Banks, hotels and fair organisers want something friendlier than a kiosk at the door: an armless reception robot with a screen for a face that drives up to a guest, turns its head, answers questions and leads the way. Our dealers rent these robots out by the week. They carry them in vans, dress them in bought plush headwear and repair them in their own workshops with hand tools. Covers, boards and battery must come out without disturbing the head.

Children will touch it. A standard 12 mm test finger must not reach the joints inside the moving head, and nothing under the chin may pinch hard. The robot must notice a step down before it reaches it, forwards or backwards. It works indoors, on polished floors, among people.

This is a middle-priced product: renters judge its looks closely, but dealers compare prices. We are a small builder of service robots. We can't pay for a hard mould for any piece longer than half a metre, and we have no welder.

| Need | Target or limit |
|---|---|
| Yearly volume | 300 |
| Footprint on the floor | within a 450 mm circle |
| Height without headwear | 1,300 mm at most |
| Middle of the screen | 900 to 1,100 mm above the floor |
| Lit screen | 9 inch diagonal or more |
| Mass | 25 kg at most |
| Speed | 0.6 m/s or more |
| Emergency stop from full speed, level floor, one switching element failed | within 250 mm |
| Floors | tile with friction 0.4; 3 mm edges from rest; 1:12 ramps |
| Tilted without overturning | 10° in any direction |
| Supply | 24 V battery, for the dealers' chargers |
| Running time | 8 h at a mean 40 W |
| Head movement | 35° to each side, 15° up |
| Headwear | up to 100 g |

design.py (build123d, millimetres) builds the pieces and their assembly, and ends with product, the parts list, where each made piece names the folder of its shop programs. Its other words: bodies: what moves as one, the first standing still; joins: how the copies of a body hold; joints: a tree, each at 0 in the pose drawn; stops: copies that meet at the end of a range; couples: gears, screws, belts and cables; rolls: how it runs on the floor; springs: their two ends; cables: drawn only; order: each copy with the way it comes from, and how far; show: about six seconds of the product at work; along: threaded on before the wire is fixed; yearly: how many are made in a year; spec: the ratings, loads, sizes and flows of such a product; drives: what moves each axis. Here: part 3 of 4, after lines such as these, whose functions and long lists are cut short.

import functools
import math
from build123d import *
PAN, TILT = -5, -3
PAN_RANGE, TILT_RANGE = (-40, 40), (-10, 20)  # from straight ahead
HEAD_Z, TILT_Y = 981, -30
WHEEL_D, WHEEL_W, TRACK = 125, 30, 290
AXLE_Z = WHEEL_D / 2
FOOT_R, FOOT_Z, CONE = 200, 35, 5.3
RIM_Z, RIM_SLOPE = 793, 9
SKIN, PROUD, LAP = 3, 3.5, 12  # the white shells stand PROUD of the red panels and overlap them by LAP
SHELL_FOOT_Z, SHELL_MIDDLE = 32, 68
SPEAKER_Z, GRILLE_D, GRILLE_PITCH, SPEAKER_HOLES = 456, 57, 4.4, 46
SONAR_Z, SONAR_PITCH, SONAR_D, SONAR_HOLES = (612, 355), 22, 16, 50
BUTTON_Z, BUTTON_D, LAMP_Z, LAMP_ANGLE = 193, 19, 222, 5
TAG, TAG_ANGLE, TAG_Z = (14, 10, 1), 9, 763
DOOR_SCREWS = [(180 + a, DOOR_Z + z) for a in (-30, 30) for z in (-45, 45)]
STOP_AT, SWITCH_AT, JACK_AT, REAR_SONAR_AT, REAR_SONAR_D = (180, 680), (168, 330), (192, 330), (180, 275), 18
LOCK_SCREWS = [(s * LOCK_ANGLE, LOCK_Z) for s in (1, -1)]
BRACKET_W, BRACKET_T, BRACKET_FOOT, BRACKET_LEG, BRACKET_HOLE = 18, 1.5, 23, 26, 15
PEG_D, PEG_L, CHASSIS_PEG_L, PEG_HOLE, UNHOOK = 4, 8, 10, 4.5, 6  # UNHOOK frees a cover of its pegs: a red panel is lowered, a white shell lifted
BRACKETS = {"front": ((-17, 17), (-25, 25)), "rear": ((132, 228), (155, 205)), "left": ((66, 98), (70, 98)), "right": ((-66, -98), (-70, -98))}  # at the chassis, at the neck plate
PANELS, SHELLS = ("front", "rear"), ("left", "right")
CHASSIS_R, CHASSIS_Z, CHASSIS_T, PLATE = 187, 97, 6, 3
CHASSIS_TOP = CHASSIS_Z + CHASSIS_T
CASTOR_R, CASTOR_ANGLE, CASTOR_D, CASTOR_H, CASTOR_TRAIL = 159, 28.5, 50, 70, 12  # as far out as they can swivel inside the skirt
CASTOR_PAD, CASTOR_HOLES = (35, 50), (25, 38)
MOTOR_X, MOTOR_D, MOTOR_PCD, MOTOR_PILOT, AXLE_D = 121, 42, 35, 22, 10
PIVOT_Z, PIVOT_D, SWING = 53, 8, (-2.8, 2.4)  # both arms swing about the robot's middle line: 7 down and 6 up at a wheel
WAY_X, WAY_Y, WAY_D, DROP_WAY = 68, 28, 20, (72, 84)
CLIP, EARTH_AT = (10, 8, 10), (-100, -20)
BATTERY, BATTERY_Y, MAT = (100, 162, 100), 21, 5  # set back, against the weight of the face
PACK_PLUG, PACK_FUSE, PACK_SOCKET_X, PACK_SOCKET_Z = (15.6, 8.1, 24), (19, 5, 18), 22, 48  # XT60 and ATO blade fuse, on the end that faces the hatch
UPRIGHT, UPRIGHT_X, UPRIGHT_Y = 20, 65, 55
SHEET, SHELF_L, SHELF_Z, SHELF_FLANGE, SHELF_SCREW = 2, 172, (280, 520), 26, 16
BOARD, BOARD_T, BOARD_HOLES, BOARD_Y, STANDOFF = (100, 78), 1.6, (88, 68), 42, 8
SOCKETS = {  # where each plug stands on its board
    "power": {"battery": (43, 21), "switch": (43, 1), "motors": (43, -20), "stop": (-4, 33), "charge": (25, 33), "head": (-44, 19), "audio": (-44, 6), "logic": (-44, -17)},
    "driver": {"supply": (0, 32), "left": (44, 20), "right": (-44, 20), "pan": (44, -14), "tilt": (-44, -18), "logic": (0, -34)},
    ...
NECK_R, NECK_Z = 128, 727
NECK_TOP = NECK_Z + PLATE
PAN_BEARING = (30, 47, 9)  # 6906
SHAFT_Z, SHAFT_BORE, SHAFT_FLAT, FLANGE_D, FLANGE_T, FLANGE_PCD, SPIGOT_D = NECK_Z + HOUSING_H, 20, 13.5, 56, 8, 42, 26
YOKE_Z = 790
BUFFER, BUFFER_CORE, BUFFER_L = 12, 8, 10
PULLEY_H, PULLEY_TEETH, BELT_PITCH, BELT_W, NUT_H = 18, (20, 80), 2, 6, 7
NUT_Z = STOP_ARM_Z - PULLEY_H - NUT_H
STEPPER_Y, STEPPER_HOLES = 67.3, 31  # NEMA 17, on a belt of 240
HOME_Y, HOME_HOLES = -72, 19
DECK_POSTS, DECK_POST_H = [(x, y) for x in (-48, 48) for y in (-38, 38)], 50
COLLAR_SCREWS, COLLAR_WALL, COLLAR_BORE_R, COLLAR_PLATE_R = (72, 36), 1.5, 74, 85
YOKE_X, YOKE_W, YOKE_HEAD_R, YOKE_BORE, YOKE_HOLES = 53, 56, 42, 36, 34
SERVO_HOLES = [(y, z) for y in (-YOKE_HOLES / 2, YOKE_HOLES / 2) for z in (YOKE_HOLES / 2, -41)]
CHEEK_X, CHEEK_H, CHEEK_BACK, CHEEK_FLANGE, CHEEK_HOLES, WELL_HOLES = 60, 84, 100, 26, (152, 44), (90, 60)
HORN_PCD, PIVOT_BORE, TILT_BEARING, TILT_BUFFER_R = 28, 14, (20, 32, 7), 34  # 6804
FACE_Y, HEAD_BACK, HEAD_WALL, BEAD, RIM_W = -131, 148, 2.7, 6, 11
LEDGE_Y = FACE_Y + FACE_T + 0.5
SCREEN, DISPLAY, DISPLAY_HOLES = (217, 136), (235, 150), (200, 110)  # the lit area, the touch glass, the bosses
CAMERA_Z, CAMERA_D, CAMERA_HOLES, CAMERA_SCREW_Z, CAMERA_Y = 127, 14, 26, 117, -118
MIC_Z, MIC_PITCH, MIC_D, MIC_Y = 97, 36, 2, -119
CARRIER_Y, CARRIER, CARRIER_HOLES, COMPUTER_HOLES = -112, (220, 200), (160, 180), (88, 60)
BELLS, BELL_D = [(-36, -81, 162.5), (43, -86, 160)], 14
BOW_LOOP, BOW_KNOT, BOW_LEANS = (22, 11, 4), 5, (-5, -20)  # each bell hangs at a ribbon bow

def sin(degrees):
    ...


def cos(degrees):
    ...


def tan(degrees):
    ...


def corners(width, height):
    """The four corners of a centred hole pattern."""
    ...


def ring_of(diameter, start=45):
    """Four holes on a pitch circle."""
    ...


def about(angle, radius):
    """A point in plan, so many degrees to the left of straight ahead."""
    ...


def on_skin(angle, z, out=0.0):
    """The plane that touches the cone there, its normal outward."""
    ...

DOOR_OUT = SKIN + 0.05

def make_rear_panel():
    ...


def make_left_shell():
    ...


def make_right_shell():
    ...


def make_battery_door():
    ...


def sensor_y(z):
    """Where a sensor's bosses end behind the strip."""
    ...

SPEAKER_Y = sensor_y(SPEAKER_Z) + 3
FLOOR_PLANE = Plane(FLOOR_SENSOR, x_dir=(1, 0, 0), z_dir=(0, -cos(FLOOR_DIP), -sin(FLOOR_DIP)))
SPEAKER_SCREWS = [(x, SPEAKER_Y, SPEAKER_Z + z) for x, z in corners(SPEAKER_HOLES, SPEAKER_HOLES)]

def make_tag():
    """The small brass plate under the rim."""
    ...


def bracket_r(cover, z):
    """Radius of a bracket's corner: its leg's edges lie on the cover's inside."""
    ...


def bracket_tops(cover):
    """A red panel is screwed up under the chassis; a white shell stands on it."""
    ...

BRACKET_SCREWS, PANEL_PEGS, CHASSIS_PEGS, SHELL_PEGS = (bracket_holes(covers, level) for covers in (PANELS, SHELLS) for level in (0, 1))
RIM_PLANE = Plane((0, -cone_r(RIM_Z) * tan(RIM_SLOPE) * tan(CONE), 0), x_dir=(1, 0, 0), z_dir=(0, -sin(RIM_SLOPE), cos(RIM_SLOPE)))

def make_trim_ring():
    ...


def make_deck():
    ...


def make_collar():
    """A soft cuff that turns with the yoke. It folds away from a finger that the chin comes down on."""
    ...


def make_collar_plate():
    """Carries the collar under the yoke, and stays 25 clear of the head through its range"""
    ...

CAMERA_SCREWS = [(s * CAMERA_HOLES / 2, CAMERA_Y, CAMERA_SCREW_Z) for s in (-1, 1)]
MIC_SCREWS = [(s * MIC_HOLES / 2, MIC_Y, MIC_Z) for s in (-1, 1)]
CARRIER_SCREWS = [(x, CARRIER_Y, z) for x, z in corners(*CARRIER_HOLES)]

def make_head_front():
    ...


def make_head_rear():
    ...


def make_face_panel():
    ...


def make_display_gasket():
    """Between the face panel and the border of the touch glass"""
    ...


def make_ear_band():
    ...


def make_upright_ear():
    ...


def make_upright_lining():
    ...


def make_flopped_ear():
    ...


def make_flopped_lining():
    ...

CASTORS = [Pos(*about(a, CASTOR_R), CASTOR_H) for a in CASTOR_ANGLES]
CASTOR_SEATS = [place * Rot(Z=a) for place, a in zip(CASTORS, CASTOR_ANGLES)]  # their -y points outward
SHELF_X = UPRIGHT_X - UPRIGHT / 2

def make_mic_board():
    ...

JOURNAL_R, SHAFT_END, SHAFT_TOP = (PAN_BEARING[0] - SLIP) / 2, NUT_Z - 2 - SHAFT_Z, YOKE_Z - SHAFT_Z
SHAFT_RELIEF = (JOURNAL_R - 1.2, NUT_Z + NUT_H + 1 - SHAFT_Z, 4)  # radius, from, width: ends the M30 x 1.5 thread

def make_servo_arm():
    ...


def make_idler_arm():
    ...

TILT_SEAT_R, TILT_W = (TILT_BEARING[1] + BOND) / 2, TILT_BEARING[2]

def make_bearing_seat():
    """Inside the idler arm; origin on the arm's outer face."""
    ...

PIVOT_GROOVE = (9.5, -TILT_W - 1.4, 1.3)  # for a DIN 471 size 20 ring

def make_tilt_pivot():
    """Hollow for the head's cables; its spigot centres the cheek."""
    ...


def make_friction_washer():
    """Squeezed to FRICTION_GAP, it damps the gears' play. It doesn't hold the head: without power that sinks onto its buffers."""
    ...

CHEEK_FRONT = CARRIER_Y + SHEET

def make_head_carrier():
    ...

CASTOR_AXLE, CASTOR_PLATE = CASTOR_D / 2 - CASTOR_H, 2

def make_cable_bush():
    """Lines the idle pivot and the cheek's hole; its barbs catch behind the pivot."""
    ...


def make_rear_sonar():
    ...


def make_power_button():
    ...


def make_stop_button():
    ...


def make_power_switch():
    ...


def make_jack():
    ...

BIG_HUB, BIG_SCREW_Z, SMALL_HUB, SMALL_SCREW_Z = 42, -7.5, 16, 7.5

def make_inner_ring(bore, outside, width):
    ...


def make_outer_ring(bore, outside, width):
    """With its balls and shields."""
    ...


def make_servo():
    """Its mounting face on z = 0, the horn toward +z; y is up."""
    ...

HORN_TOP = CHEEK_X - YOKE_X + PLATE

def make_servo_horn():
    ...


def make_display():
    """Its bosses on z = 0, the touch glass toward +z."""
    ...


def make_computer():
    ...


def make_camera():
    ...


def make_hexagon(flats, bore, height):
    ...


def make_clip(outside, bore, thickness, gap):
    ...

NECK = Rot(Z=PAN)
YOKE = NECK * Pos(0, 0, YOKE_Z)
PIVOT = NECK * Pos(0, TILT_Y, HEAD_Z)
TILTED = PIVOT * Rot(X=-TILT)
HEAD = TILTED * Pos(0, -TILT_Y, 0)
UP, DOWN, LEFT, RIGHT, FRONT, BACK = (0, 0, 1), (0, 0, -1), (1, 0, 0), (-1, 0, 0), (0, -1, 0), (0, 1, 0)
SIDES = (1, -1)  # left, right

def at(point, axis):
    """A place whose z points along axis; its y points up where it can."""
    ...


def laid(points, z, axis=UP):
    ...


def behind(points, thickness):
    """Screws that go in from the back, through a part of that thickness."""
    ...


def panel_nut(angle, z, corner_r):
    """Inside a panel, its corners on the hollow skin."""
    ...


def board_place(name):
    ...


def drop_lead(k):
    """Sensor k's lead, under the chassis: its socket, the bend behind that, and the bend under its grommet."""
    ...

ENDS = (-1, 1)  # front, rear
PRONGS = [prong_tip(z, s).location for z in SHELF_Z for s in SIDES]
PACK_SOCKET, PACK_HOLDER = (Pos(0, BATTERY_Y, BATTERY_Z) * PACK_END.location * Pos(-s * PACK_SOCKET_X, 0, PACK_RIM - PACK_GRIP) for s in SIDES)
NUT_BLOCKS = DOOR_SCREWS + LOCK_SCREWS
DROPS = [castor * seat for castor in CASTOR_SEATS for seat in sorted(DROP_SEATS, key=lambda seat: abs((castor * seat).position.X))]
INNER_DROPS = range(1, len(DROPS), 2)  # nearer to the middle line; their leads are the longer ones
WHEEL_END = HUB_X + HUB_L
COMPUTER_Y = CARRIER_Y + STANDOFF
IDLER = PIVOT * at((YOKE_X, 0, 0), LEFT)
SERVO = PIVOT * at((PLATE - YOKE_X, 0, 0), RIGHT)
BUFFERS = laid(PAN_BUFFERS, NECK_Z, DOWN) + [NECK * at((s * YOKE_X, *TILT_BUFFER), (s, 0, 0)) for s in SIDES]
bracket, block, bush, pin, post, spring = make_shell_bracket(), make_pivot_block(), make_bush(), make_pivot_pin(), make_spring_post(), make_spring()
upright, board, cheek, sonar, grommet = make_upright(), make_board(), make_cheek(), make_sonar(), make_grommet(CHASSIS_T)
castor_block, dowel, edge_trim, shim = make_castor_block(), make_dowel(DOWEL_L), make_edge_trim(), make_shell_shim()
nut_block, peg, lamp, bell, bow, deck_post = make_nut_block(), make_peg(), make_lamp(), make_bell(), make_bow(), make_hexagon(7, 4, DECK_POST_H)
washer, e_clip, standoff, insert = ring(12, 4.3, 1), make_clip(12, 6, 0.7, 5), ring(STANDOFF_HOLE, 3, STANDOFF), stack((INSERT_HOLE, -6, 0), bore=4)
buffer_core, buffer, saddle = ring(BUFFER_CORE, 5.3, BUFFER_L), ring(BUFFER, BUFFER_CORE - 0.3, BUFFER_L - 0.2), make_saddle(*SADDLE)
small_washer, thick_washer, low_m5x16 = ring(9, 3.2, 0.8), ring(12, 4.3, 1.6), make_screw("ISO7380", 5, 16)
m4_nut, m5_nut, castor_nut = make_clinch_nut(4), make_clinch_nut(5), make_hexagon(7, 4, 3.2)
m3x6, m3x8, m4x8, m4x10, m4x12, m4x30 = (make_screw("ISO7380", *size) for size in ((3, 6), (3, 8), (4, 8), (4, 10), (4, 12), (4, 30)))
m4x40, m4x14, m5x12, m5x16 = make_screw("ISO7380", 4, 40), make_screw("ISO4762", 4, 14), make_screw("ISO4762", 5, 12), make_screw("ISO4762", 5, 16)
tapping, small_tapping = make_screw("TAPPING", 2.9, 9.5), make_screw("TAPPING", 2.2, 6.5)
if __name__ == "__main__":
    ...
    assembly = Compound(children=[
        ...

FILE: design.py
        *[p * tapping for p in behind(SPEAKER_SCREWS, 2)],  # Speaker screw
        on_skin(0, BUTTON_Z).location * make_power_button(),  # Wake button-1
        panel_nut(0, BUTTON_Z, 12.8) * make_hexagon(22, BUTTON_D, 3),  # Wake button nut-1
        *[on_skin(s * LAMP_ANGLE, LAMP_Z, -SKIN - 1.05).location * lamp for s in SIDES],  # Status lamp
        on_skin(TAG_ANGLE, TAG_Z).location * make_tag(),  # Brass tag-1
        Rot(Z=180) * make_rear_panel(),  # Rear panel-1
        on_skin(*STOP_AT).location * make_stop_button(),  # Emergency stop button-1
        panel_nut(*STOP_AT, 15.1) * make_hexagon(26, 22, 4),  # Stop button nut-1
        on_skin(*SWITCH_AT).location * make_power_switch(),  # Power switch-1
        panel_nut(*SWITCH_AT, 14) * make_hexagon(24, 20, 3),  # Power switch nut-1
        on_skin(*JACK_AT).location * make_jack(),  # Charge socket-1
        panel_nut(*JACK_AT, 7.6) * make_hexagon(13, 8, 4),  # Charge socket nut-1
        on_skin(*REAR_SONAR_AT).location * make_rear_sonar(),  # Rear sonar-1
        panel_nut(*REAR_SONAR_AT, 14) * make_hexagon(24, REAR_SONAR_D, 4),  # Rear sonar nut-1
        *[on_skin(*p, -SKIN - 0.03).location * nut_block for p in NUT_BLOCKS],  # Nut block
        *[on_skin(*p, -SKIN - 0.1).location * insert for p in NUT_BLOCKS],  # Door insert
        *[on_skin(*p, -0.04).location * shim for p in LOCK_SCREWS],  # Shell shim
        Rot(Z=180) * make_battery_door(),  # Battery door-1
        *[on_skin(*p, DOOR_OUT).location * m4x12 for p in DOOR_SCREWS],  # Door screw
        Rot(Z=SHELL_MIDDLE) * make_left_shell(),  # Left shell-1
        Rot(Z=-SHELL_MIDDLE) * make_right_shell(),  # Right shell-1
        *[on_skin(*p, PROUD).location * m4x12 for p in LOCK_SCREWS],  # Shell screw
        *[Rot(Z=a - 90) * Pos(bracket_r(cover, z), 0, z) * bracket for cover in BRACKETS for z, angles in zip(bracket_tops(cover), BRACKETS[cover]) for a in angles],  # Shell bracket
        *[p * m4x8 for p in laid(BRACKET_SCREWS, CHASSIS_Z - BRACKET_T, DOWN)],  # Bracket screw
        Pos(0, 0, RIM_Z) * make_deck(),  # Deck-1
        Pos(0, 0, RIM_Z) * RIM_PLANE.location * make_trim_ring(),  # Trim ring-1

        YOKE * make_collar(),  # Neck collar-1
        YOKE * Pos(0, 0, -PLATE) * make_collar_plate(),  # Collar plate-1
        *[YOKE * p * m3x6 for p in laid(corners(*COLLAR_SCREWS), -PLATE, DOWN)],  # Collar screw
        YOKE * make_servo_arm(),  # Servo arm-1
        YOKE * make_idler_arm(),  # Idler arm-1
        *[YOKE * p * m4x14 for p in laid(ring_of(FLANGE_PCD), 2 * PLATE)],  # Yoke screw
        SERVO * make_servo(),  # Tilt servo-1
        TILTED * at((PLATE - YOKE_X, 0, 0), RIGHT) * make_servo_horn(),  # Servo horn-1
        *[SERVO * p * m3x8 for p in laid(SERVO_HOLES, PLATE)],  # Servo screw
        IDLER * make_bearing_seat(),  # Bearing seat-1
        *[IDLER * p * m3x8 for p in laid(corners(YOKE_HOLES, YOKE_HOLES), 0)],  # Seat screw
        IDLER * Pos(0, 0, -TILT_W) * make_outer_ring(*TILT_BEARING),  # Tilt bearing outer ring-1
        IDLER * Pos(0, 0, -TILT_W) * make_inner_ring(*TILT_BEARING),  # Tilt bearing inner ring-1
        IDLER * make_friction_washer(),  # Friction washer-1
        TILTED * at((YOKE_X, 0, 0), LEFT) * make_tilt_pivot(),  # Tilt pivot-1
        IDLER * Pos(0, 0, PIVOT_GROOVE[1] + 0.05) * make_clip(24, 2 * PIVOT_GROOVE[0], 1.2, 3),  # Pivot circlip-1
        *[p * Pos(0, 0, -PLATE) * Rot(X=180) * m5_nut for p in BUFFERS],  # Buffer nut
        *[p * buffer_core for p in BUFFERS],  # Buffer spacer
        *[p * buffer for p in BUFFERS],  # Buffer
        *[p * Pos(0, 0, BUFFER_L) * low_m5x16 for p in BUFFERS],  # Buffer screw

        *[HEAD * Rot(Y=turn) * Pos(CHEEK_X, 0, 0) * cheek for turn in (0, 180)],  # Cheek
        *[TILTED * at((s * (CHEEK_X + SHEET), 0, 0), (s, 0, 0)) * Pos(p) * m3x6 for s in SIDES for p in ring_of(HORN_PCD)],  # Pivot screw, thread lock
        TILTED * at((CHEEK_X + SHEET, 0, 0), LEFT) * make_cable_bush(),  # Cable bush-1
        *[HEAD * at((x, CHEEK_BACK - SHEET, z), FRONT) * m4_nut for x, z in corners(*WELL_HOLES)],  # Cheek nut
        HEAD * at((0, CHEEK_FRONT, 0), FRONT) * make_head_carrier(),  # Head carrier-1
        *[HEAD * at((x, CARRIER_Y, z), FRONT) * m4_nut for x, z in corners(*CHEEK_HOLES)],  # Carrier nut
        *[HEAD * at((x, CHEEK_FRONT + SHEET, z), BACK) * m4x8 for x, z in corners(*CHEEK_HOLES)],  # Cheek screw, thread lock
        HEAD * at((0, CARRIER_Y, 0), FRONT) * make_display(),  # Display-1
        *[HEAD * at((x, CHEEK_FRONT, z), BACK) * m3x8 for x, z in corners(*DISPLAY_HOLES)],  # Display screw
        *[HEAD * at((x, CARRIER_Y, z), BACK) * standoff for x, z in corners(*COMPUTER_HOLES)],  # Computer standoff
        HEAD * at((0, COMPUTER_Y, 0), BACK) * make_computer(),  # Computer-1
        *[HEAD * at((x, COMPUTER_Y + BOARD_T, z), BACK) * m3x6 for x, z in corners(*COMPUTER_HOLES)],  # Computer screw
        HEAD * make_head_front(),  # Head front shell-1
        *[HEAD * p * insert for p in behind(CARRIER_SCREWS, 0)],  # Head insert
        *[HEAD * p * m4x8 for p in behind(CARRIER_SCREWS, SHEET)],  # Carrier screw
        HEAD * at((0, LEDGE_Y, 0), FRONT) * make_face_panel(),  # Face panel-1
        HEAD * at((0, LEDGE_Y, 0), BACK) * make_display_gasket(),  # Display gasket-1
        HEAD * at((0, CAMERA_Y, CAMERA_Z), FRONT) * make_camera(),  # Camera-1
        board_place("mic") * make_mic_board(),  # Microphone board-1
        *[HEAD * p * small_tapping for p in behind(CAMERA_SCREWS + MIC_SCREWS, BOARD_T)],  # Face screw
        HEAD * make_head_rear(),  # Head rear shell-1
        *[HEAD * at((x, CHEEK_BACK + HEAD_WALL, z), BACK) * m4x8 for x, z in corners(*WELL_HOLES)],  # Rear shell screw

        HEAD * make_ear_band(),  # Ear band-1
        HEAD * make_upright_ear(),  # Upright ear-1

        HEAD * make_upright_lining(),  # Upright ear lining-1
        HEAD * make_flopped_ear(),  # Flopped ear-1
        HEAD * make_flopped_lining(),  # Flopped ear lining-1
        *[HEAD * Pos(p) * bell for p in BELLS],  # Bell
        *[HEAD * Pos(p) * Rot(Y=lean) * bow for p, lean in zip(BELLS, BOW_LEANS)],  # Ribbon bow
    ])


# ================================================================ Product

def copies(name, first=1, last=None):
    """Copies first to last of a piece."""
    return [f"{name}-{k}" for k in range(first, (last or first) + 1)]


def one(*names):
    return [f"{name}-1" for name in names]


def point(place, *local):
    return [round(v, 2) for v in (place * Pos(*local)).position]


def way(place, direction):
    return [round(v, 4) for v in (place * Pos(direction)).position - place.position]


def put(names, direction=None, travel=40, **more):
    return {"put": names, **({"from": list(direction), "travel": travel} if direction else {}), **more}


def group(name, *steps):
    return {"group": name, "steps": list(steps)}


def made(folder, material, finish, **more):
    return {"folder": folder, "material": material, "finish": finish, **more}


def bought(name, finish, material, grams, threads=(), **more):
    return {"bought": name, "finish": finish, "material": material, "grams": grams, **({"threads": list(threads)} if threads else {}), **more}


def thread(d, pitch, start, end, spots=((0, 0),), male=False):
    """Threads along z."""
    return [{"male": male, "d": d, "pitch": pitch, "from": [x, y, start], "to": [x, y, end]} for x, y in spots]


def radial_thread(d, pitch, z, outside, inside):
    return [{"male": False, "d": d, "pitch": pitch, "from": [0, outside, z], "to": [0, inside, z]}]


RED, WHITE, BLACK = "#5c0f1c paint", "#f4f4f0 plastic", "#0c0c0e plastic"
STEEL, ALUMINIUM, BAR, FREE_CUTTING = "mild steel S235", "aluminium 5052-H32", "aluminium 6061-T6", "free-cutting steel 11SMnPb30"
GEARMOTOR = "DC gear motor 42 mm, 24 V 35 W, planetary 25:1, with two-channel encoder and suppression capacitors"
STEPPER = "stepper motor NEMA 17, 40 long, 0.42 N m, 1.2 A"
SERVO_NAME = "bus servo 12 V, 8 N m stall, steel gears 200:1, absolute encoder"
WHEEL, CASTOR, EARS = "drive wheel 125 x 30, rubber on an aluminium hub, keyed 10 mm bore", "swivel castor 50 mm, polyurethane tread, 35 kg", "plush rabbit-ear band with two bells"
PAN_BEARING_NAME = "ball bearing 6906-2Z, 30 x 47 x 9"
STANDARD = {
    "CLINCH M5": ["Housing nut", "Buffer nut"], "CLINCH M4": ["Shelf nut", "Cheek nut", "Carrier nut"], "STANDOFF M3x8": ["Board standoff", "Computer standoff"],
    "INSERT M4x6": ["Door insert", "Head insert"], "DIN6799 6": ["Pivot clip"], "ISO4026 M4x6": ["Pan pulley set screw, thread lock"], "ISO4026 M3x5": ["Motor pulley set screw, thread lock"],
    "ISO7380 M3x6": ["Drop sensor screw", "Tray screw", "Board screw", "Home switch screw", "Collar screw", "Pivot screw, thread lock", "Computer screw"],
    "ISO7380 M3x8": ["Stepper screw", "Servo screw", "Seat screw", "Display screw"], "ISO7380 M4x8": ["Bracket screw", "Earth screw", "Cheek screw, thread lock", "Carrier screw", "Rear shell screw"],
    "ISO7380 M4x10": ["Gearmotor screw, thread lock", "Wheel screw, thread lock", "Post screw, thread lock", "Deck screw"], "ISO7380 M4x12": ["Door screw", "Shell screw"], "ISO7380 M4x16": ["Strap screw"],
    "ISO7380 M4x30": ["Shelf screw"], "ISO7380 M4x40": ["Castor screw, thread lock"], "ISO4032 M4": ["Castor nut"], "ISO7380 M5x16": ["Block screw", "Buffer screw"],
    "ISO4762 M4x14": ["Yoke screw"], "ISO4762 M5x12": ["Housing screw"], "ISO4762 M5x16": ["Upright screw"], "ISO2338 4x10": ["Chassis peg"], "ISO2338 4x14": ["Block dowel", "Yoke dowel"],
    "TAPPING 2.9x9.5": ["Sensor screw", "Speaker screw"], "TAPPING 2.2x6.5": ["Face screw", "Floor sensor screw"], "BEARING 6804": ["Tilt bearing outer ring", "Tilt bearing inner ring"],
    "JACK 5.5x2.1": ["Charge socket"], "ISO4035 M8x1": ["Charge socket nut"], "LED 3": ["Status lamp"]}

PIECES = {
    "Chassis plate": made("chassis_plate", STEEL, "black paint"),
    "Castor block": made("castor_block", BAR, "aluminium"),
    "Drop bracket": made("drop_bracket", STEEL, "zinc steel"),
    "Swing arm": made("swing_arm", STEEL, "zinc steel"),
    "Pivot block": made("pivot_block", BAR, "aluminium"),
    "Pivot pin": made("pivot_pin", FREE_CUTTING, "zinc steel"),
    "Spring post": made("spring_post", FREE_CUTTING, "zinc steel"),
    "Spring": made("spring", "spring steel", "steel"),
    "Battery tray": made("battery_tray", STEEL, "zinc steel"),
    "Battery mat": made("battery_mat", "rubber EPDM", "black rubber"),
    "Battery strap": made("battery_strap", STEEL, "zinc steel"),
    "Battery pad": made("battery_pad", "foam", "black foam"),
    "Upright": made("upright", "aluminium 6063-T6", "aluminium"),
    "Lower shelf": made("lower_shelf", ALUMINIUM, "aluminium"),
    "Upper shelf": made("upper_shelf", ALUMINIUM, "aluminium"),
    "Power board": made("power_board", "FR4", "green"),
    "Driver board": made("driver_board", "FR4", "green"),
    "Controller board": made("controller_board", "FR4", "green"),
    "Audio board": made("audio_board", "FR4", "green"),
    "Microphone board": made("microphone_board", "FR4", "green"),
    "Neck plate": made("neck_plate", ALUMINIUM, "aluminium"),
    "Pan housing": made("pan_housing", BAR, "aluminium"),
    "Pan shaft": made("pan_shaft", BAR, "aluminium", threads=thread(PAN_BEARING[0], 1.5, SHAFT_END, SHAFT_RELIEF[1], male=True)),
    "Bearing spacer": made("bearing_spacer", BAR, "aluminium"),
    "Spacer ring": made("spacer_ring", BAR, "aluminium"),
    "Stop arm": made("stop_arm", STEEL, "zinc steel"),
    "Front panel": made("front_panel", "ABS", RED),
    "Rear panel": made("rear_panel", "ABS", RED),
    "Battery door": made("battery_door", "ABS", RED),
    "Sensor strip": made("sensor_strip", "ABS", RED),
    "Left shell": made("left_shell", "ABS", WHITE),
    "Right shell": made("right_shell", "ABS", WHITE),
    "Shell bracket": made("shell_bracket", STEEL, "zinc steel"),
    "Nut block": made("nut_block", "ABS", "black plastic"),
    "Speaker gasket": made("speaker_gasket", "foam", "black foam"),
    "Brass tag": made("brass_tag", "brass C260", "brass"),
    "Deck": made("deck", "ABS", BLACK),
    "Trim ring": made("trim_ring", ALUMINIUM, "polished aluminium"),
    "Neck collar": made("neck_collar", "rubber EPDM", "black rubber"),
    "Collar plate": made("collar_plate", "ABS", BLACK),
    "Servo arm": made("servo_arm", ALUMINIUM, "black paint"),
    "Idler arm": made("idler_arm", ALUMINIUM, "black paint"),
    "Bearing seat": made("bearing_seat", BAR, "aluminium"),
    "Tilt pivot": made("tilt_pivot", FREE_CUTTING, "blackened steel"),
    "Friction washer": made("friction_washer", "felt", "grey felt"),
    "Cheek": made("cheek", ALUMINIUM, "aluminium"),
    "Head carrier": made("head_carrier", ALUMINIUM, "aluminium"),
    "Head front shell": made("head_front_shell", "ABS", WHITE),
    "Head rear shell": made("head_rear_shell", "ABS", WHITE),
    "Face panel": made("face_panel", "acrylic", BLACK),
    "Display gasket": made("display_gasket", "foam", "black foam"),

    "Gearmotor": bought(GEARMOTOR, "steel", "steel", 620, thread(4, 0.7, 0, -9, ring_of(MOTOR_PCD))),
    "Gearmotor shaft": bought(GEARMOTOR, "steel", "steel", 40, thread(4, 0.7, WHEEL_END - MOTOR_X - 0.5, WHEEL_END - MOTOR_X - 12)),
    "Key": bought("parallel key DIN 6885 3 x 3 x 16", "steel", "steel", 1),
    "Wheel hub": bought(WHEEL, "aluminium", "aluminium", 170),
    "Tyre": bought(WHEEL, "black rubber", "rubber", 150),
    "Wheel washer": bought("washer DIN 9021 M4", "zinc steel", "steel", 1),
    "Post washer": bought("washer DIN 9021 M4", "zinc steel", "steel", 1),
    "Bush": bought("flanged plain bearing 8 x 10 x 4, self-lubricating polymer", "dark grey plastic", "PA6", 0.3),
    "Castor plate": bought(CASTOR, "zinc steel", "steel", 40),
    "Castor fork": bought(CASTOR, "zinc steel", "steel", 45),
    "Castor wheel": bought(CASTOR, "dark grey plastic", "polyurethane", 35),
    "Grommet": bought("rubber grommet for a 20 mm hole in 6 mm plate", "black rubber", "rubber", 3),
    "Neck grommet": bought("rubber grommet for a 20 mm hole in 3 mm sheet", "black rubber", "rubber", 2),
    "Earth washer": bought("serrated lock washer DIN 6798 A 4.3", "zinc steel", "steel", 0.2),
    "Cable bush": bought("nylon snap bush for a 14 mm hole, 20 grip", "black plastic", "PA6", 1),
    "Drop sensor": bought("infrared drop sensor 5 V 0.1 W, 40 to 300 mm, with a three-way socket", "black plastic", "ABS", 5),
    "Battery": bought("lithium-ion battery pack 24 V 15 Ah with protection board and thermistor, handle, XT60 socket and fuse holder", "#2456a8 plastic", "lithium cells", 2500),
    "Battery plug": bought("XT60 plug, 30 A", "yellow plastic", "PA6", 4),
    "Main fuse": bought("ATO blade fuse 32 V 10 A", "red plastic", "PA6", 2),
    "Edge trim": bought("rubber edge trim for 2 mm sheet, 20 long", "black rubber", "rubber", 1),
    "Shell shim": bought("self-adhesive polyester washer 16 x 4.3 x 0.5", "clear", "PET", 0.1),
    "Pan bearing outer ring": bought(PAN_BEARING_NAME, "steel", "bearing steel", 33),
    "Pan bearing inner ring": bought(PAN_BEARING_NAME, "steel", "bearing steel", 17),
    "Locknut, thread lock": bought("locknut KM6, M30 x 1.5", "blackened steel", "steel", 43, thread(PAN_BEARING[0], 1.5, 0, NUT_H)),
    "Stepper motor": bought(STEPPER, "black paint", "steel", 270, thread(3, 0.5, 0, 5, corners(STEPPER_HOLES, STEPPER_HOLES))),
    "Stepper shaft": bought(STEPPER, "steel", "steel", 6),
    "Pan pulley": bought("timing pulley GT2, 80 teeth, 30 mm bore", "aluminium", "aluminium", 50, radial_thread(4, 0.7, BIG_SCREW_Z, BIG_HUB / 2, JOURNAL_R)),
    "Motor pulley": bought("timing pulley GT2, 20 teeth, 5 mm bore", "aluminium", "aluminium", 6, radial_thread(3, 0.5, SMALL_SCREW_Z, SMALL_HUB / 2, 2.5)),
    "Belt": bought("toothed belt GT2, 2 mm pitch, 240 long, 6 wide", "black rubber", "rubber", 2),
    "Buffer": bought("polyurethane rubber sleeve 12 x 7.7 x 10", "black rubber", "rubber", 1),
    "Buffer spacer": bought("round steel spacer 8 x 5.3 x 10", "zinc steel", "steel", 2),
    "Cover peg": bought("self-clinching pilot pin 4 x 8", "stainless steel", "stainless steel", 1),
    "Cable clip": bought("self-adhesive nylon cable saddle, 6 x 6 inside", "white plastic", "PA6", 0.5),
    "Cable saddle": bought("self-adhesive nylon cable saddle, 28 x 20 inside", "white plastic", "PA6", 2),
    "Stepper washer": bought("washer DIN 9021 M3", "zinc steel", "steel", 0.3),
    "Shelf washer": bought("thick washer DIN 7349 M4", "zinc steel", "steel", 1),
    "Home switch": bought("slotted optical home switch 5 V 0.1 W", "black plastic", "PC", 3),
    "Deck post": bought("hexagon spacer M4 x 50, aluminium", "aluminium", "aluminium", 5, thread(4, 0.7, 0, 12) + thread(4, 0.7, DECK_POST_H, DECK_POST_H - 12)),
    "Ultrasonic sensor": bought("ultrasonic range sensor 5 V 0.1 W, two 16 mm transducers", "dark grey paint", "aluminium", 9),
    "Floor sensor": bought("infrared time-of-flight range sensor 3.3 V 0.3 W, 8 x 8 zones over 60 degrees, 60 Hz", "#2a0a10 plastic", "FR4", 3),
    "Rear sonar": bought("ultrasonic range sensor M18, 5 V 0.1 W", "black plastic", "PA6", 15, thread(REAR_SONAR_D, 1, 0, -14, male=True)),
    "Rear sonar nut": bought("panel nut M18 x 1", "black plastic", "PA6", 1, thread(REAR_SONAR_D, 1, 0, 4)),
    "Speaker": bought("loudspeaker 4 ohm 5 W, 50 mm, with back box", "black plastic", "ABS", 90),
    "Wake button": bought("metal push button 19 mm, 24 V 2 A", "stainless steel", "stainless steel", 18, thread(BUTTON_D, 1, 0, -14, male=True)),
    "Wake button nut": bought("panel nut M19 x 1", "stainless steel", "stainless steel", 3, thread(BUTTON_D, 1, 0, 3)),
    "Emergency stop button": bought("emergency stop button 22 mm, latching, two normally closed contacts, 24 V 5 A", "red plastic", "PA6", 45, thread(22, 1.5, 0, -16, male=True)),
    "Stop button nut": bought("panel nut M22 x 1.5", "black plastic", "PA6", 2, thread(22, 1.5, 0, 4)),
    "Power switch": bought("round rocker switch 20 mm, two poles, 24 V 16 A", "black plastic", "PA6", 8, thread(20, 1, 0, -14, male=True)),
    "Power switch nut": bought("panel nut M20 x 1", "black plastic", "PA6", 1, thread(20, 1, 0, 3)),
    "Tilt servo": bought(SERVO_NAME, "black plastic", "PA6-GF30", 190, thread(3, 0.5, 0, -8, SERVO_HOLES)),
    "Servo horn": bought(SERVO_NAME, "aluminium", "aluminium", 22, thread(3, 0.5, HORN_TOP, HORN_TOP - 7, ring_of(HORN_PCD))),
    "Pivot circlip": bought("circlip DIN 471 20 x 1.2", "blackened steel", "spring steel", 1),
    "Display": bought("touch display 10.1 inch, 1280 x 800, 12 V 5 W", "#2b5c8f plastic", "glass", 420, thread(3, 0.5, 0, 8, corners(*DISPLAY_HOLES))),
    "Computer": bought("Android single-board computer with Wi-Fi, 12 V 8 W", "#1d4f3a plastic", "FR4", 110),
    "Camera": bought("USB camera module 2 megapixel, 5 V 1 W", "#1a1a22 plastic", "FR4", 10),
    "Ear band": bought(EARS, "black plastic", "ABS", 7),
    "Upright ear": bought(EARS, "#f6f4f0 fabric", "fabric", 22),
    "Flopped ear": bought(EARS, "#f6f4f0 fabric", "fabric", 22),
    "Upright ear lining": bought(EARS, "#dfa0b8 fabric", "fabric", 3),
    "Flopped ear lining": bought(EARS, "#dfa0b8 fabric", "fabric", 3),
    "Bell": bought(EARS, "brass", "brass", 2),
    "Ribbon bow": bought(EARS, "#f0c8d4 fabric", "fabric", 0.3),
    **{name: {"bought": size} for size, names in STANDARD.items() for name in names}}

EAR_PARTS = one("Ear band", "Upright ear", "Upright ear lining", "Flopped ear", "Flopped ear lining") + copies("Bell", 1, 2) + copies("Ribbon bow", 1, 2)
COVERS = {"front": "Front panel-1", "rear": "Rear panel-1", "left": "Left shell-1", "right": "Right shell-1"}
HANDS = [(1, "left", 1), (2, "right", -1)]  # copy number, name, side
CASTOR_NAMES = [f"{end} {hand} castor" for hand in ("right", "left") for end in ("front", "rear")]
SHELVES = one("Lower shelf", "Upper shelf")


def brackets_of(cover):
    k = 4 * list(BRACKETS).index(cover)
    return copies("Shell bracket", k + 1, k + 4)


def pairs(names, host, kind):
    return [[name, host, kind] for name in names]


BODIES = {
    "base": one("Chassis plate"),
    **{f"{hand} arm": [f"Swing arm-{k}", f"Gearmotor-{k}", *copies("Bush", 2 * k - 1, 2 * k), *copies("Gearmotor screw, thread lock", 4 * k - 3, 4 * k)] for k, hand, _ in HANDS},
    **{f"{hand} wheel": [f"{name}-{k}" for name in ("Gearmotor shaft", "Key", "Wheel hub", "Tyre", "Wheel washer", "Wheel screw, thread lock")] for k, hand, _ in HANDS},
    **{f"{name} {part}": [f"Castor {part}-{k}"] for k, name in enumerate(CASTOR_NAMES, 1) for part in ("fork", "wheel")},
    "pan rotor": one("Stepper shaft", "Motor pulley", "Motor pulley set screw, thread lock"),
    "neck": one("Pan shaft", "Bearing spacer", "Spacer ring", "Stop arm", "Pan pulley", "Pan pulley set screw, thread lock", "Locknut, thread lock", "Neck collar", "Collar plate", "Servo arm", "Idler arm",
                "Tilt servo", "Bearing seat", "Tilt bearing outer ring", "Friction washer") + copies("Pan bearing inner ring", 1, 2) + copies("Yoke dowel", 1, 2)
    + [c for name in ("Buffer nut", "Buffer spacer", "Buffer", "Buffer screw") for c in copies(name, 3, 4)]
    + [c for name in ("Collar screw", "Yoke screw", "Servo screw", "Seat screw") for c in copies(name, 1, 4)],
    "head": one("Servo horn", "Tilt pivot", "Tilt bearing inner ring", "Pivot circlip", "Cable bush", "Head carrier", "Display", "Computer", "Head front shell", "Face panel", "Display gasket", "Camera", "Microphone board", "Head rear shell")
    + copies("Cheek", 1, 2) + copies("Pivot screw, thread lock", 1, 8) + ["Cable saddle-5"] + EAR_PARTS
    + [c for name in ("Cheek nut", "Carrier nut", "Cheek screw, thread lock", "Display screw", "Computer standoff", "Computer screw", "Head insert", "Carrier screw", "Face screw", "Rear shell screw") for c in copies(name, 1, 4)]}

JOINS = [
    # Clinch nuts, standoffs and pegs are held by sheet that flows into their grooves, not by interference
    *pairs(copies("Cover peg", 1, 8) + copies("Housing nut", 1, 4) + copies("Buffer nut", 1, 2), "Neck plate-1", "press"),
    ["Buffer nut-3", "Idler arm-1", "press"], ["Buffer nut-4", "Servo arm-1", "press"],
    *[j for k in (1, 2) for j in pairs(copies("Shelf nut", 4 * k - 3, 4 * k) + copies("Board standoff", 8 * k - 7, 8 * k), SHELVES[k - 1], "press")],
    *[j for k in (1, 2) for j in pairs(copies("Edge trim", 2 * k - 1, 2 * k), SHELVES[k - 1], "glue")],
    *[j for k in (1, 2) for j in pairs(copies("Bush", 2 * k - 1, 2 * k), f"Swing arm-{k}", "press") + pairs(copies("Block dowel", 2 * k - 1, 2 * k), f"Pivot block-{k}", "press")],
    *pairs(copies("Yoke dowel", 1, 2), "Pan shaft-1", "press"), *pairs(copies("Chassis peg", 1, 4), "Chassis plate-1", "press"),
    *pairs(one("Battery plug", "Main fuse"), "Battery-1", "press"),  # held by their sprung contacts
    *pairs(copies("Pan bearing outer ring", 1, 2), "Pan housing-1", "glue"), ["Tilt bearing outer ring-1", "Bearing seat-1", "glue"],  # retaining compound
    ["Cable bush-1", "Tilt pivot-1", "snap"],
    *[[f"Cable saddle-{k}", host, "glue"] for k, host in enumerate(sorted(2 * SHELVES) + ["Cheek-1"], 1)], *pairs(copies("Cable clip", 1, 4), "Chassis plate-1", "glue"),  # self-adhesive
    *pairs(copies("Cheek nut", 1, 2), "Cheek-2", "press"), *pairs(copies("Cheek nut", 3, 4), "Cheek-1", "press"),
    *pairs(copies("Carrier nut", 1, 4) + copies("Computer standoff", 1, 4), "Head carrier-1", "press"),
    # The knurled inserts are melted in
    *pairs(copies("Head insert", 1, 4), "Head front shell-1", "press"), *[[f"Door insert-{k}", f"Nut block-{k}", "press"] for k in range(1, 7)],
    *pairs(copies("Nut block", 1, 6), "Rear panel-1", "glue"),  # solvent cement
    *pairs(copies("Shell shim", 1, 2), "Rear panel-1", "glue"), ["Display gasket-1", "Face panel-1", "glue"],  # self-adhesive
    ["Neck collar-1", "Collar plate-1", "glue"],  # primer and rubber-toughened cyanoacrylate
    *[j for cover, name in COVERS.items() for j in pairs(brackets_of(cover), name, "glue")],  # toughened epoxy
    *pairs(one("Sensor strip", "Brass tag") + copies("Status lamp", 1, 2), "Front panel-1", "glue"),
    ["Trim ring-1", "Deck-1", "glue"], ["Speaker gasket-1", "Sensor strip-1", "glue"], ["Battery pad-1", "Battery strap-1", "glue"], ["Battery mat-1", "Battery tray-1", "glue"], ["Friction washer-1", "Idler arm-1", "glue"],
    ["Face panel-1", "Head front shell-1", "glue"], ["Ear band-1", "Head front shell-1", "glue"]]  # both by double-sided tape

JOINTS = [
    # Each wheel follows sills, hollows and ramps by itself
    *[{"name": f"{hand} suspension", "type": "hinge", "on": "base", "moves": f"{hand} arm", "at": [0, 0, PIVOT_Z], "axis": [0, -s, 0], "range": list(SWING)} for _, hand, s in HANDS],
    *[{"name": f"{hand} wheel", "type": "hinge", "on": f"{hand} arm", "moves": f"{hand} wheel", "at": [s * TRACK / 2, 0, AXLE_Z], "axis": LEFT} for _, hand, s in HANDS],
    *[j for name, p in zip(CASTOR_NAMES, CASTORS) for j in (
        {"name": f"{name} swivel", "type": "hinge", "on": "base", "moves": f"{name} fork", "at": point(p, 0, 0, -8), "axis": UP},
        {"name": f"{name} wheel", "type": "hinge", "on": f"{name} fork", "moves": f"{name} wheel", "at": point(p, 0, CASTOR_TRAIL, CASTOR_AXLE), "axis": LEFT})],
    {"name": "head pan", "type": "hinge", "on": "base", "moves": "neck", "at": [0, 0, SHAFT_Z], "axis": UP, "range": [v - PAN for v in PAN_RANGE]},
    {"name": "pan rotor", "type": "hinge", "on": "base", "moves": "pan rotor", "at": [0, STEPPER_Y, NECK_TOP], "axis": UP},
    {"name": "head tilt", "type": "hinge", "on": "neck", "moves": "head", "at": point(PIVOT, 0, 0, 0), "axis": way(PIVOT, RIGHT), "range": [v - TILT for v in TILT_RANGE]}]


def pivot_unit(k):
    return [group(f"pivot {k}", put([f"Pivot block-{k}"]), put(copies("Block dowel", 2 * k - 1, 2 * k), UP, 20)), put([f"@pivot {k}"], DOWN, 20), put(copies("Block screw", 2 * k - 1, 2 * k), UP, 20)]


def drive_unit(k, hand, s):
    """The springs are shut in on their arm at the bench."""
    out, pair = (s, 0, 0), (2 * k - 1, 2 * k)
    return [*[group(f"strut {n}", put([f"Spring post-{n}"]), put([f"Spring-{n}"], DOWN, 70)) for n in pair],
            group(f"{hand} drive", put([f"Swing arm-{k}"]), *[put([f"Bush-{n}"], (0, s * end, 0), 15) for n, end in zip(pair, ENDS)],
                  put([f"Gearmotor-{k}", f"Gearmotor shaft-{k}"], (-s, 0, 0), 180), put(copies("Gearmotor screw, thread lock", 4 * k - 3, 4 * k), out, 20),
                  *[put([f"@strut {n}"], UP, 60) for n in pair], put(copies("Post washer", *pair), DOWN, 15), put(copies("Post screw, thread lock", *pair), DOWN, 20),
                  put([f"Key-{k}"], (0, s, 0), 15), put([f"Wheel hub-{k}", f"Tyre-{k}"], out, 50), put([f"Wheel washer-{k}"], out, 15), put([f"Wheel screw, thread lock-{k}"], out, 20)),
            put([f"@{hand} drive"], DOWN, 120)]


def castor_unit(k):
    """Its two drop sensors are screwed to their bracket at the bench."""
    sensors = [put(names, way(DROPS[n - 1], UP), 20) for n in (2 * k - 1, 2 * k) for names in ([f"Drop sensor-{n}"], copies("Drop sensor screw", 2 * n - 1, 2 * n))]
    nuts = [put([f"Castor nut-{n}"], path=[[0, 0, -6], way(CASTOR_SEATS[k - 1], (x, y, 0))]) for n, (x, y) in enumerate(corners(*CASTOR_HOLES), 4 * k - 3)]
    return [group(f"drop guard {k}", put([f"Drop bracket-{k}"]), *sensors), put([f"Castor block-{k}"], DOWN), put([f"@drop guard {k}"], DOWN),
            put([f"Castor {part}-{k}" for part in ("plate", "fork", "wheel")], DOWN), put(copies("Castor screw, thread lock", 4 * k - 3, 4 * k), UP, 45), *nuts]


def shelf_unit(k, *boards):
    return [group(f"shelf {k}", put([SHELVES[k - 1]]), put(copies("Shelf nut", 4 * k - 3, 4 * k - 2), RIGHT, 10), put(copies("Shelf nut", 4 * k - 1, 4 * k), LEFT, 10),
                  put(copies("Board standoff", 8 * k - 7, 8 * k), DOWN, 15), put(one(*boards), UP), put(copies("Board screw", 8 * k - 7, 8 * k), UP, 15),
                  *[put([f"Edge trim-{n}"], way(PRONGS[n - 1], UP), 15) for n in (2 * k - 1, 2 * k)]),
            put([f"@shelf {k}"], FRONT, 220), put([f"Cable saddle-{2 * k - 1}"], LEFT), put([f"Cable saddle-{2 * k}"], RIGHT),
            *[put(copies(name, first, first + 1), side) for first, side in ((4 * k - 3, LEFT), (4 * k - 1, RIGHT)) for name in ("Shelf washer", "Shelf screw")]]


def outward(angle, z=FOOT_Z):
    return [round(v, 4) for v in on_skin(angle, z).z_dir]


def inward(angle, z=FOOT_Z):
    return [-v for v in outward(angle, z)]


def level(angle):
    return [round(v, 4) for v in (*about(angle, 1), 0)]


def bond_brackets(cover):
    return [put([name], level(angle + 180), 30) for name, angle in zip(brackets_of(cover), sum(BRACKETS[cover], ()))]


def hang(cover, angle):
    """A red panel is offered low, and pushed up onto its pegs; a white shell is let down onto its own."""
    first = [*about(angle, UNHOOK * tan(CONE)), -UNHOOK] if cover in PANELS else [0, 0, UNHOOK]
    return put([f"@{cover}"], path=[first, [*about(angle, 200), 0]])


def buffer_unit(k, side):
    return [put([f"{name}-{k}"], side, 25) for name in ("Buffer spacer", "Buffer", "Buffer screw")]


def panel_device(name, nut, spot):
    return [put(one(name), outward(*spot), 50), put(one(nut), inward(*spot), 50)]


NECK_LEFT, NECK_RIGHT, HEAD_FRONT, HEAD_REAR, HEAD_UP = way(NECK, LEFT), way(NECK, RIGHT), way(HEAD, FRONT), way(HEAD, BACK), way(HEAD, UP)
ORDER = [
    put(one("Chassis plate")), put(copies("Chassis peg", 1, 4), DOWN, 15), put(copies("Grommet", 1, 8), UP, 15), put(copies("Cable clip", 1, 4), DOWN, 15),
    put(one("Earth washer"), UP, 15), put(one("Earth screw"), UP, 15), *pivot_unit(1), *pivot_unit(2),
    put(one("Battery tray"), UP, 120), put(copies("Tray screw", 1, 4), UP, 20), put(one("Battery mat"), path=[[0, 0, MAT], [0, 200, 0]]),
    put(copies("Upright", 1, 4), UP), put(copies("Upright screw", 1, 4), DOWN, 25),
    *[step for hand in HANDS for step in drive_unit(*hand)],
    *[step for k, end in enumerate(ENDS, 1) for step in (put([f"Pivot pin-{k}"], (0, end, 0), 45), put([f"Pivot clip-{k}"], DOWN, 20))],
    put(copies("Post washer", 5, 8), UP, 15), put(copies("Post screw, thread lock", 5, 8), UP, 20),
    *[step for k in range(1, 5) for step in castor_unit(k)],
    *shelf_unit(1, "Power board", "Driver board"), *shelf_unit(2, "Controller board", "Audio board"),
    group("pan shaft", put(one("Pan shaft")), put(copies("Yoke dowel", 1, 2), UP, 20)),
    group("pan bearings", put(one("Pan housing")), put(["Pan bearing outer ring-2", "Pan bearing inner ring-2"], UP, 20), put(["@pan shaft"], UP, 100), put(one("Bearing spacer"), DOWN, 90),
          put(["Pan bearing outer ring-1", "Pan bearing inner ring-1"], DOWN, 50)),
    group("pan unit", put(one("Neck plate")), put(copies("Housing nut", 1, 4) + copies("Cover peg", 5, 8), DOWN, 15), put(copies("Cover peg", 1, 4) + copies("Buffer nut", 1, 2) + copies("Neck grommet", 1, 2), UP, 15),
          put(["@pan bearings"], UP, 60), put(copies("Housing screw", 1, 4), UP, 20), put(one("Spacer ring"), DOWN, 50), put(one("Stop arm"), DOWN, 50),
          put(copies("Deck post", 1, 4), UP), put(copies("Deck screw", 1, 4), DOWN, 20), *buffer_unit(1, DOWN), *buffer_unit(2, DOWN), put(one("Home switch"), FRONT), put(copies("Home switch screw", 1, 2), DOWN, 20),
          put(one("Pan pulley"), DOWN, 50), put(one("Locknut, thread lock"), DOWN, 20), put(one("Pan pulley set screw, thread lock"), way(NECK, BACK), 15),
          put(one("Stepper motor", "Stepper shaft"), BACK, 90), put(copies("Stepper washer", 1, 4), DOWN, 15), put(copies("Stepper screw", 1, 4), DOWN, 20), put(one("Motor pulley"), DOWN), put(one("Motor pulley set screw, thread lock"), BACK, 15),
          put(one("Belt"), in_place="wound")),  # it is endless: laid over both pulleys while the stepper is loose in its slots
    put(["@pan unit"], UP, 80), put(copies("Upright screw", 5, 8), UP, 25),
    group("deck", put(one("Deck")), put(one("Trim ring"), way(RIM_PLANE.location, DOWN), 70)), put(["@deck"], UP, 90), put(copies("Deck screw", 5, 8), UP, 20),
    group("servo arm", put(one("Servo arm")), put(["Buffer nut-4"], NECK_LEFT, 10)),
    group("collar", put(one("Collar plate")), put(one("Neck collar"), DOWN, 60), put(["@servo arm"], UP, 60), put(copies("Collar screw", 1, 4), DOWN, 20)), put(["@collar"], UP),
    group("idler bearing", put(one("Bearing seat")), put(one("Tilt bearing outer ring", "Tilt bearing inner ring"), NECK_LEFT, 20)),
    group("idler", put(one("Idler arm")), put(["Buffer nut-3"], NECK_RIGHT, 10), put(["@idler bearing"], NECK_RIGHT, 20), put(copies("Seat screw", 1, 4), NECK_LEFT, 20), put(one("Friction washer"), NECK_LEFT, 20),
          put(one("Tilt pivot"), NECK_LEFT, 25), put(one("Pivot circlip"), in_place="opened")),
    put(["@idler"], UP, 230), put(copies("Yoke screw", 1, 4), UP, 25),
    put(one("Tilt servo", "Servo horn"), path=[[15 * v for v in NECK_LEFT], [0, 0, 110]]), put(copies("Servo screw", 1, 4), NECK_RIGHT, 20),
    *buffer_unit(3, NECK_LEFT), *buffer_unit(4, NECK_RIGHT),
    *[step for k, side in ((1, NECK_LEFT), (2, NECK_RIGHT)) for step in (
        group(f"cheek {k}", put([f"Cheek-{k}"]), put(copies("Cheek nut", 5 - 2 * k, 6 - 2 * k), HEAD_FRONT, 10)), put([f"@cheek {k}"], side, 60), put(copies("Pivot screw, thread lock", 4 * k - 3, 4 * k), side, 15))],
    put(one("Cable bush"), NECK_LEFT, 30), put(["Cable saddle-5"], NECK_LEFT, 30),
    group("carrier", put(one("Head carrier")), put(copies("Carrier nut", 1, 4) + copies("Computer standoff", 1, 4), HEAD_FRONT, 15), put(one("Display"), HEAD_FRONT), put(copies("Display screw", 1, 4), HEAD_REAR, 15),
          put(one("Computer"), HEAD_REAR), put(copies("Computer screw", 1, 4), HEAD_REAR, 15)),
    group("face", put(one("Head front shell")), put(copies("Head insert", 1, 4), HEAD_REAR, 15), put(one("Face panel"), HEAD_FRONT), put(one("Camera", "Microphone board", "Display gasket"), HEAD_REAR, 140),
          put(copies("Face screw", 1, 4), HEAD_REAR, 15), put(["@carrier"], HEAD_REAR, 150), put(copies("Carrier screw", 1, 4), HEAD_REAR, 15)),
    put(["@face"], HEAD_FRONT, 160), put(copies("Cheek screw, thread lock", 1, 4), HEAD_REAR, 15),
    put(one("Head rear shell"), path=[[8 * v for v in HEAD_REAR], [22 * v for v in HEAD_UP], [150 * v for v in HEAD_REAR]]), put(copies("Rear shell screw", 1, 4), HEAD_REAR, 60),
    group("sensors", put(one("Sensor strip")), put(one("Floor sensor"), BACK), put(copies("Floor sensor screw", 1, 2), way(FLOOR_PLANE.location, DOWN), 15),
          put(copies("Ultrasonic sensor", 1, 2) + one("Speaker gasket"), BACK), put(one("Speaker"), BACK), put(copies("Sensor screw", 1, 4) + copies("Speaker screw", 1, 4), BACK, 20)),
    group("front", put(one("Front panel")), put(["@sensors"], BACK), *bond_brackets("front"), *panel_device("Wake button", "Wake button nut", (0, BUTTON_Z)),
          *[put([f"Status lamp-{k}"], inward(s * LAMP_ANGLE), 15) for k, _, s in HANDS], put(one("Brass tag"), outward(TAG_ANGLE), 15)),
    hang("front", 0), put(copies("Bracket screw", 1, 2), DOWN, 15),
    *[group(f"nut block {k}", put([f"Nut block-{k}"]), put([f"Door insert-{k}"], outward(*spot), 15)) for k, spot in enumerate(NUT_BLOCKS, 1)],
    group("rear", put(one("Rear panel")), *bond_brackets("rear"), *[put([f"@nut block {k}"], inward(*spot), 20) for k, spot in enumerate(NUT_BLOCKS, 1)],
          *[put([f"Shell shim-{k}"], outward(*spot), 10) for k, spot in enumerate(LOCK_SCREWS, 1)], *panel_device("Rear sonar", "Rear sonar nut", REAR_SONAR_AT),
          *panel_device("Emergency stop button", "Stop button nut", STOP_AT), *panel_device("Power switch", "Power switch nut", SWITCH_AT), *panel_device("Charge socket", "Charge socket nut", JACK_AT)),
    hang("rear", 180), put(copies("Bracket screw", 3, 4), DOWN, 15),
    *[step for _, hand, s in HANDS for step in (group(hand, put([COVERS[hand]]), *bond_brackets(hand)), hang(hand, s * SHELL_MIDDLE))],
    *[put([f"Shell screw-{k}"], outward(*spot), 20) for k, spot in enumerate(LOCK_SCREWS, 1)],
    put(one("Battery"), BACK, 330), group("strap", put(one("Battery strap")), put(one("Battery pad"), FRONT, 30)), put(["@strap"], BACK, 180), put(copies("Strap screw", 1, 2), BACK, 25),
    put(one("Battery plug"), BACK, 150), put(one("Main fuse"), BACK, 150),
    put(one("Battery door"), BACK, 60), *[put([f"Door screw-{k}"], outward(*spot), 20) for k, spot in enumerate(DOOR_SCREWS, 1)],
    put(EAR_PARTS, HEAD_UP, 60)]


def wire(d, finish, *route):
    """A cable along straights that are joined by bends. A body's name in the route holds for the points after it."""
    body, stations = "base", []
    for item in route:
        if isinstance(item, str):
            body = item
        else:
            stations.append((body, Vector(*item)))
    runs = [b[1] - a[1] for a, b in zip(stations, stations[1:])]
    through = [(*stations[0], runs[0])]
    for (body, corner), before, after in zip(stations[1:], runs, runs[1:]):
        reach = min(max(4 * d * tan(before.get_angle(after) / 2), 6), 0.49 * before.length, 0.49 * after.length)
        through += [(body, corner - before.normalized() * reach, before), (body, corner + after.normalized() * reach, after)]
    through.append((*stations[-1], runs[-1]))
    return {"d": d, "finish": finish, "through": [[b, [round(v, 2) for v in p], [round(v, 3) for v in t.normalized()]] for b, p, t in through]}


def twin(d, *route, plus=(1, 1)):
    """A red and a black core, side by side. plus: the side on which the red one starts and ends."""
    def beside(side):
        spots = [Vector(*p) for p in route]
        shifts = [Vector(s, 0.8 * s, 1) * side * 0.55 * d for s in [plus[0]] * (len(spots) - 2) + [plus[1]] * 2]
        for end, next_to in ((0, 1), (-1, -2)):
            along = (spots[end] - spots[next_to]).normalized()
            shifts[end] = shifts[end] - along * shifts[end].dot(along)
        return [tuple(p + shift) for p, shift in zip(spots, shifts)]

    return [wire(d, "red plastic", *beside(1)), wire(d, "black plastic", *beside(-1))]


def into(board, socket, rise=40, off=(0, 0)):
    """The end of a route: down into a socket, so far off its middle."""
    return [point(board_place(board) * Pos(off), *SOCKETS[board][socket], BOARD_T + z) for z in (rise, 0)]


def out_of(board, socket, rise=40):
    return into(board, socket, rise)[::-1]


def behind_skin(spot, *depths, rise=0):
    return [point(on_skin(*spot).location, 0, rise, -depth) for depth in depths]


def in_head(*points):
    return ["head", *(point(HEAD, *p) for p in points)]


def up_the_column(x, y, low, high):
    """Straight up through the saddles."""
    return [(x, y, low), (x, y, high)]


def up_the_neck(y, low):
    """In a row, for the head's middle slot."""
    return [(0, y, low), (0, y, NUT_Z), "neck", point(NECK, 0, y, YOKE_Z), point(NECK, 0, y, 880)]


def from_drop(k):
    """A lead with a plug at each end: through the nearest grommet, round the upright, and up the column to its own socket."""
    socket, knee, way_up = drop_lead(k)
    x, y, inner, rise = math.copysign(1, knee.X), math.copysign(1, knee.Y), k in INNER_DROPS, DROP_RISE[(k - 1) % 4]
    over, plug = into("controller", f"drop {k}", rise)
    return wire(2.5, SIGNAL, socket, knee, way_up, (way_up.X, way_up.Y, CHASSIS_Z + 35), (way_up.X + x * 15, y * UPRIGHT_Y, CHASSIS_Z + 68),
                *up_the_column(x * OUTER, y * (10 if inner else 5), 225, HIGH + rise), (x * OUTER, -30, HIGH + rise), (over[0], -30, HIGH + rise), over, plug)


def through_the_pivot(angle, socket_x):
    """From the pan shaft, out through the idle pivot, and over the cheek to the computer."""
    y, z = 3.5 * cos(angle), 3.5 * sin(angle)
    return [point(PIVOT, 14 - z, y, z), *in_head((78 + z, TILT_Y + y, z), (78 + z, TILT_Y + y, 66 + z), (socket_x, -66 + y, 66 + z), (socket_x, -66 + y, 29), (socket_x, COMPUTER_Y + 8, 29))]


SIGNAL, MOTOR = "grey plastic", "black rubber"  # sheathed cables of several cores
INNER, MIDDLE, OUTER = SHELF_X + 6, SHELF_X + 11, SHELF_X + 16  # the rows of cables in a saddle
LOW, HIGH = (z - SHEET + STANDOFF + BOARD_T for z in SHELF_Z)
DROP_RISE = (40, 44, 52, 48)  # over the controller, for the four leads of one side

# Rails
#   24 V (21 to 29.4), 10 A: battery, the blade fuse in its end, and the first pole of the power switch. The charge socket feeds the battery
#   through a 3 A fuse and a diode; the controller senses the charger, and doesn't drive while it is plugged in.
#   24 V motors, 9 A peak: through the power board's MOSFET and its relay, in series. The MOSFET comes on after the relay, and charges the rail at 7 A.
#   12 V, 3 A (power board): computer, display, audio board.    5 V, 1 A (power board): controller board and its sensors.
#   12 V servo, 3 A (driver board, from the motor rail): tilt servo.    3.3 V, 0.2 A: a regulator each on controller and driver board.
# Loads
#   Wheel motors, limited to 3.2 A each: a DRV8871 bridge each on the driver board, cables "left" and "right"; their encoders go to the controller's timers.
#   Pan stepper, 1.2 A: A4988 module on the driver board, cable "pan"; home switch: controller, cable "home".
#   Tilt servo, 2.5 A peak, with its encoder on the bus: driver board, cable "tilt", up the pan shaft.
#   Stop button: power board, cable "stop". Each of its contacts alone cuts and brakes: one drops the relay, whose rest contact lays 3.3 ohms across
#   the rail; the other shuts the MOSFET in 2 ms, and within 12 ms a second MOSFET lays another 3.3 ohms across it. Wheels, stepper and servo lose power while
#   the computer stays on. From 0.7 m/s the wheels stop in 0.15 m, on one channel in 0.21 m. The controller reads the button and the rail, and can shut
#   the first MOSFET too. The relay's resistor returns through the switch's second pole: switched off, the robot wheels freely.
#   Eight drop sensors: controller, cables "drop 1" to "drop 8". Their spots lead the castors by 38 or more, however the edge lies and the castors trail;
#   the robot reverses at 0.2 m/s at most, and a stop from that takes 29.
#   Three sonars, wake button and lamps: controller board, a cable each. Sockets that differ in their pins take different plugs.
#   Computer: 12 V, serial link and audio line come up the pan shaft and through the idle pivot. Display, camera and microphones plug into it.
#   A green lead ties the chassis to ground at the power board's plated screw hole.
#   Speaker: audio board. No holding brakes and no fan; body and head have vents.
CABLES = [
    *twin(3, *(point(PACK_SOCKET, 0, 0, PACK_PLUG[2] + out) for out in (0, 30)), (50, 112, LOW + 40), *into("power", "battery"), plus=(-1, -1)),
    *twin(3, *behind_skin(SWITCH_AT, 24, 56, rise=3), (26, 110, LOW + 80), *into("power", "switch", 80, (0, 4))),
    *twin(2, *behind_skin(SWITCH_AT, 24, 66, rise=-4), (18, 100, LOW + 68), *into("power", "switch", 68, (0, -4))),
    *twin(2, *behind_skin(JACK_AT, 13, 50), *into("power", "charge"), plus=(-1, -1)),
    *[core for s in SIDES for core in twin(2, *behind_skin(STOP_AT, 38, 64 + 4 * s, rise=4 * s), (4 * s - 4, 104, 600), (4 * s - 4, 104, LOW + 60), *into("power", "stop", 60, (4 * s, 0)))],
    *twin(3, *out_of("power", "motors"), *into("driver", "supply"), plus=(1, -1)),
    wire(2, "green plastic", *(point(board_place("power"), x, -BOARD_HOLES[1] / 2, BOARD_T + 1) for x in (-BOARD_HOLES[0] / 2 - 2, EARTH_AT[0])), (EARTH_AT[0], 8, CHASSIS_TOP + 1.5),
         (EARTH_AT[0], EARTH_AT[1] + 4, CHASSIS_TOP + 1.5)),
    wire(4, SIGNAL, *out_of("power", "logic", 55), (-44, -16, LOW + 55), *up_the_column(-MIDDLE, -10, LOW + 100, HIGH + 70), *into("controller", "supply", 70)),
    *twin(2, *out_of("power", "audio", 70), *up_the_column(-MIDDLE, 9, LOW + 70, HIGH + 55), *into("audio", "supply", 55)),
    wire(3.5, MOTOR, *out_of("power", "head", 110), (-44, 2, LOW + 110), *up_the_column(-MIDDLE, 2, LOW + 110, 640), *up_the_neck(2, 640), *through_the_pivot(90, 22)),
    wire(3.5, MOTOR, *out_of("driver", "tilt", 80), *up_the_column(-MIDDLE, -4, LOW + 80, 650), *up_the_neck(-6, 650), point(NECK, -30, TILT_Y, 905), point(PIVOT, -30, 0, -45)),
    wire(3, SIGNAL, *out_of("controller", "head", 60), *up_the_neck(-2, 650), *through_the_pivot(210, 4)),
    wire(3, SIGNAL, *out_of("audio", "line", 60), *up_the_neck(6, 660), *through_the_pivot(330, -18)),
    wire(4, SIGNAL, *out_of("driver", "logic", 90), *up_the_column(INNER, -9, LOW + 90, HIGH + 22), (20, -15, HIGH + 34), *into("controller", "driver", 34)),
    wire(3.5, MOTOR, *out_of("driver", "pan", 60), *up_the_column(MIDDLE, 0, LOW + 60, 640), (88, 0, 690), (88, 0, 752), (56, STEPPER_Y, NECK_TOP + 34), (27, STEPPER_Y, NECK_TOP + 34)),
    *[wire(4, MOTOR, f"{hand} arm", (s * 30, -19, AXLE_Z + 6), (s * 30, -50, AXLE_Z + 8), "base", (s * 62, -48, 74), (s * 71, -WAY_Y - 2, 76), (s * 71, -WAY_Y - 2, CHASSIS_Z + 35),
           *up_the_column(s * INNER, -9, 225, LOW + 40), *into("driver", hand)) for _, hand, s in HANDS],
    *[wire(3, SIGNAL, f"{hand} arm", (s * 20, 17, AXLE_Z + 6), (s * 34, 48, AXLE_Z + 8), "base", (s * 58, 48, 72), (s * 65, WAY_Y, 74), (s * 65, WAY_Y, CHASSIS_Z + 35),
           *up_the_column(s * INNER, -3, 225, HIGH + 34), *into("controller", hand, 34)) for _, hand, s in HANDS],
    *[from_drop(k) for k in range(1, len(DROPS) + 1)],
    wire(2.5, SIGNAL, (0, HOME_Y - 4, NECK_Z - 7), (0, HOME_Y - 26, NECK_Z - 7), (45, -80, 620), *into("controller", "home", 60)),
    wire(3, SIGNAL, (0, sensor_y(SONAR_Z[0]) + 8, SONAR_Z[0]), (0, -100, SONAR_Z[0]), *into("controller", "sonar 1", 50)),
    wire(3, SIGNAL, (0, sensor_y(SONAR_Z[1]) + 8, SONAR_Z[1]), (0, -124, SONAR_Z[1]), (19, -102, 400), (19, -102, HIGH + 38), *into("controller", "sonar 2", 38)),

    wire(3, SIGNAL, *behind_skin(REAR_SONAR_AT, 28, 56), (88, 80, 400), (88, 0, 440), *up_the_column(OUTER, 0, 470, HIGH + 26), *into("controller", "sonar 3", 26)),
    wire(3, SIGNAL, *(point(FLOOR_PLANE.location, 0, -down, -4) for down in (3, 25)), (12, -102, 310), (12, -102, HIGH + 30), *into("controller", "floor", 30)),
    *twin(1.5, *behind_skin((0, BUTTON_Z), 30, 52), (-8, -102, 262), (-8, -102, HIGH + 30), *into("controller", "panel", 30, (4, 0)), plus=(-1, -1)),
    *[core for s in SIDES for core in twin(1.2, *behind_skin((s * LAMP_ANGLE, LAMP_Z), 8, 34), (-17 + 2 * s, -104, 262), (-17 + 2 * s, -104, HIGH + 24), *into("controller", "panel", 24, (2 * s - 2, 0)))],
    *twin(1.8, (0, SPEAKER_Y + 32, SPEAKER_Z), (0, 9, SPEAKER_Z), *up_the_column(-INNER, 9, SPEAKER_Z, HIGH + 32), *into("audio", "speaker", 32)),
    wire(3, MOTOR, *in_head((0, CARRIER_Y - 1, -58), (0, -74, -58), (0, -74, -29), (0, COMPUTER_Y + 8, -29))),
    wire(2.5, MOTOR, *in_head((0, CAMERA_Y + 6, CAMERA_Z), (0, -80, CAMERA_Z), (-2, -80, 29), (-2, COMPUTER_Y + 8, 29))),
    wire(3.5, MOTOR, *in_head((0, MIC_Y + BOARD_T, MIC_Z), (0, -92, MIC_Z), (-26, -78, 70), (-26, -78, 29), (-26, COMPUTER_Y + 8, 29)))]
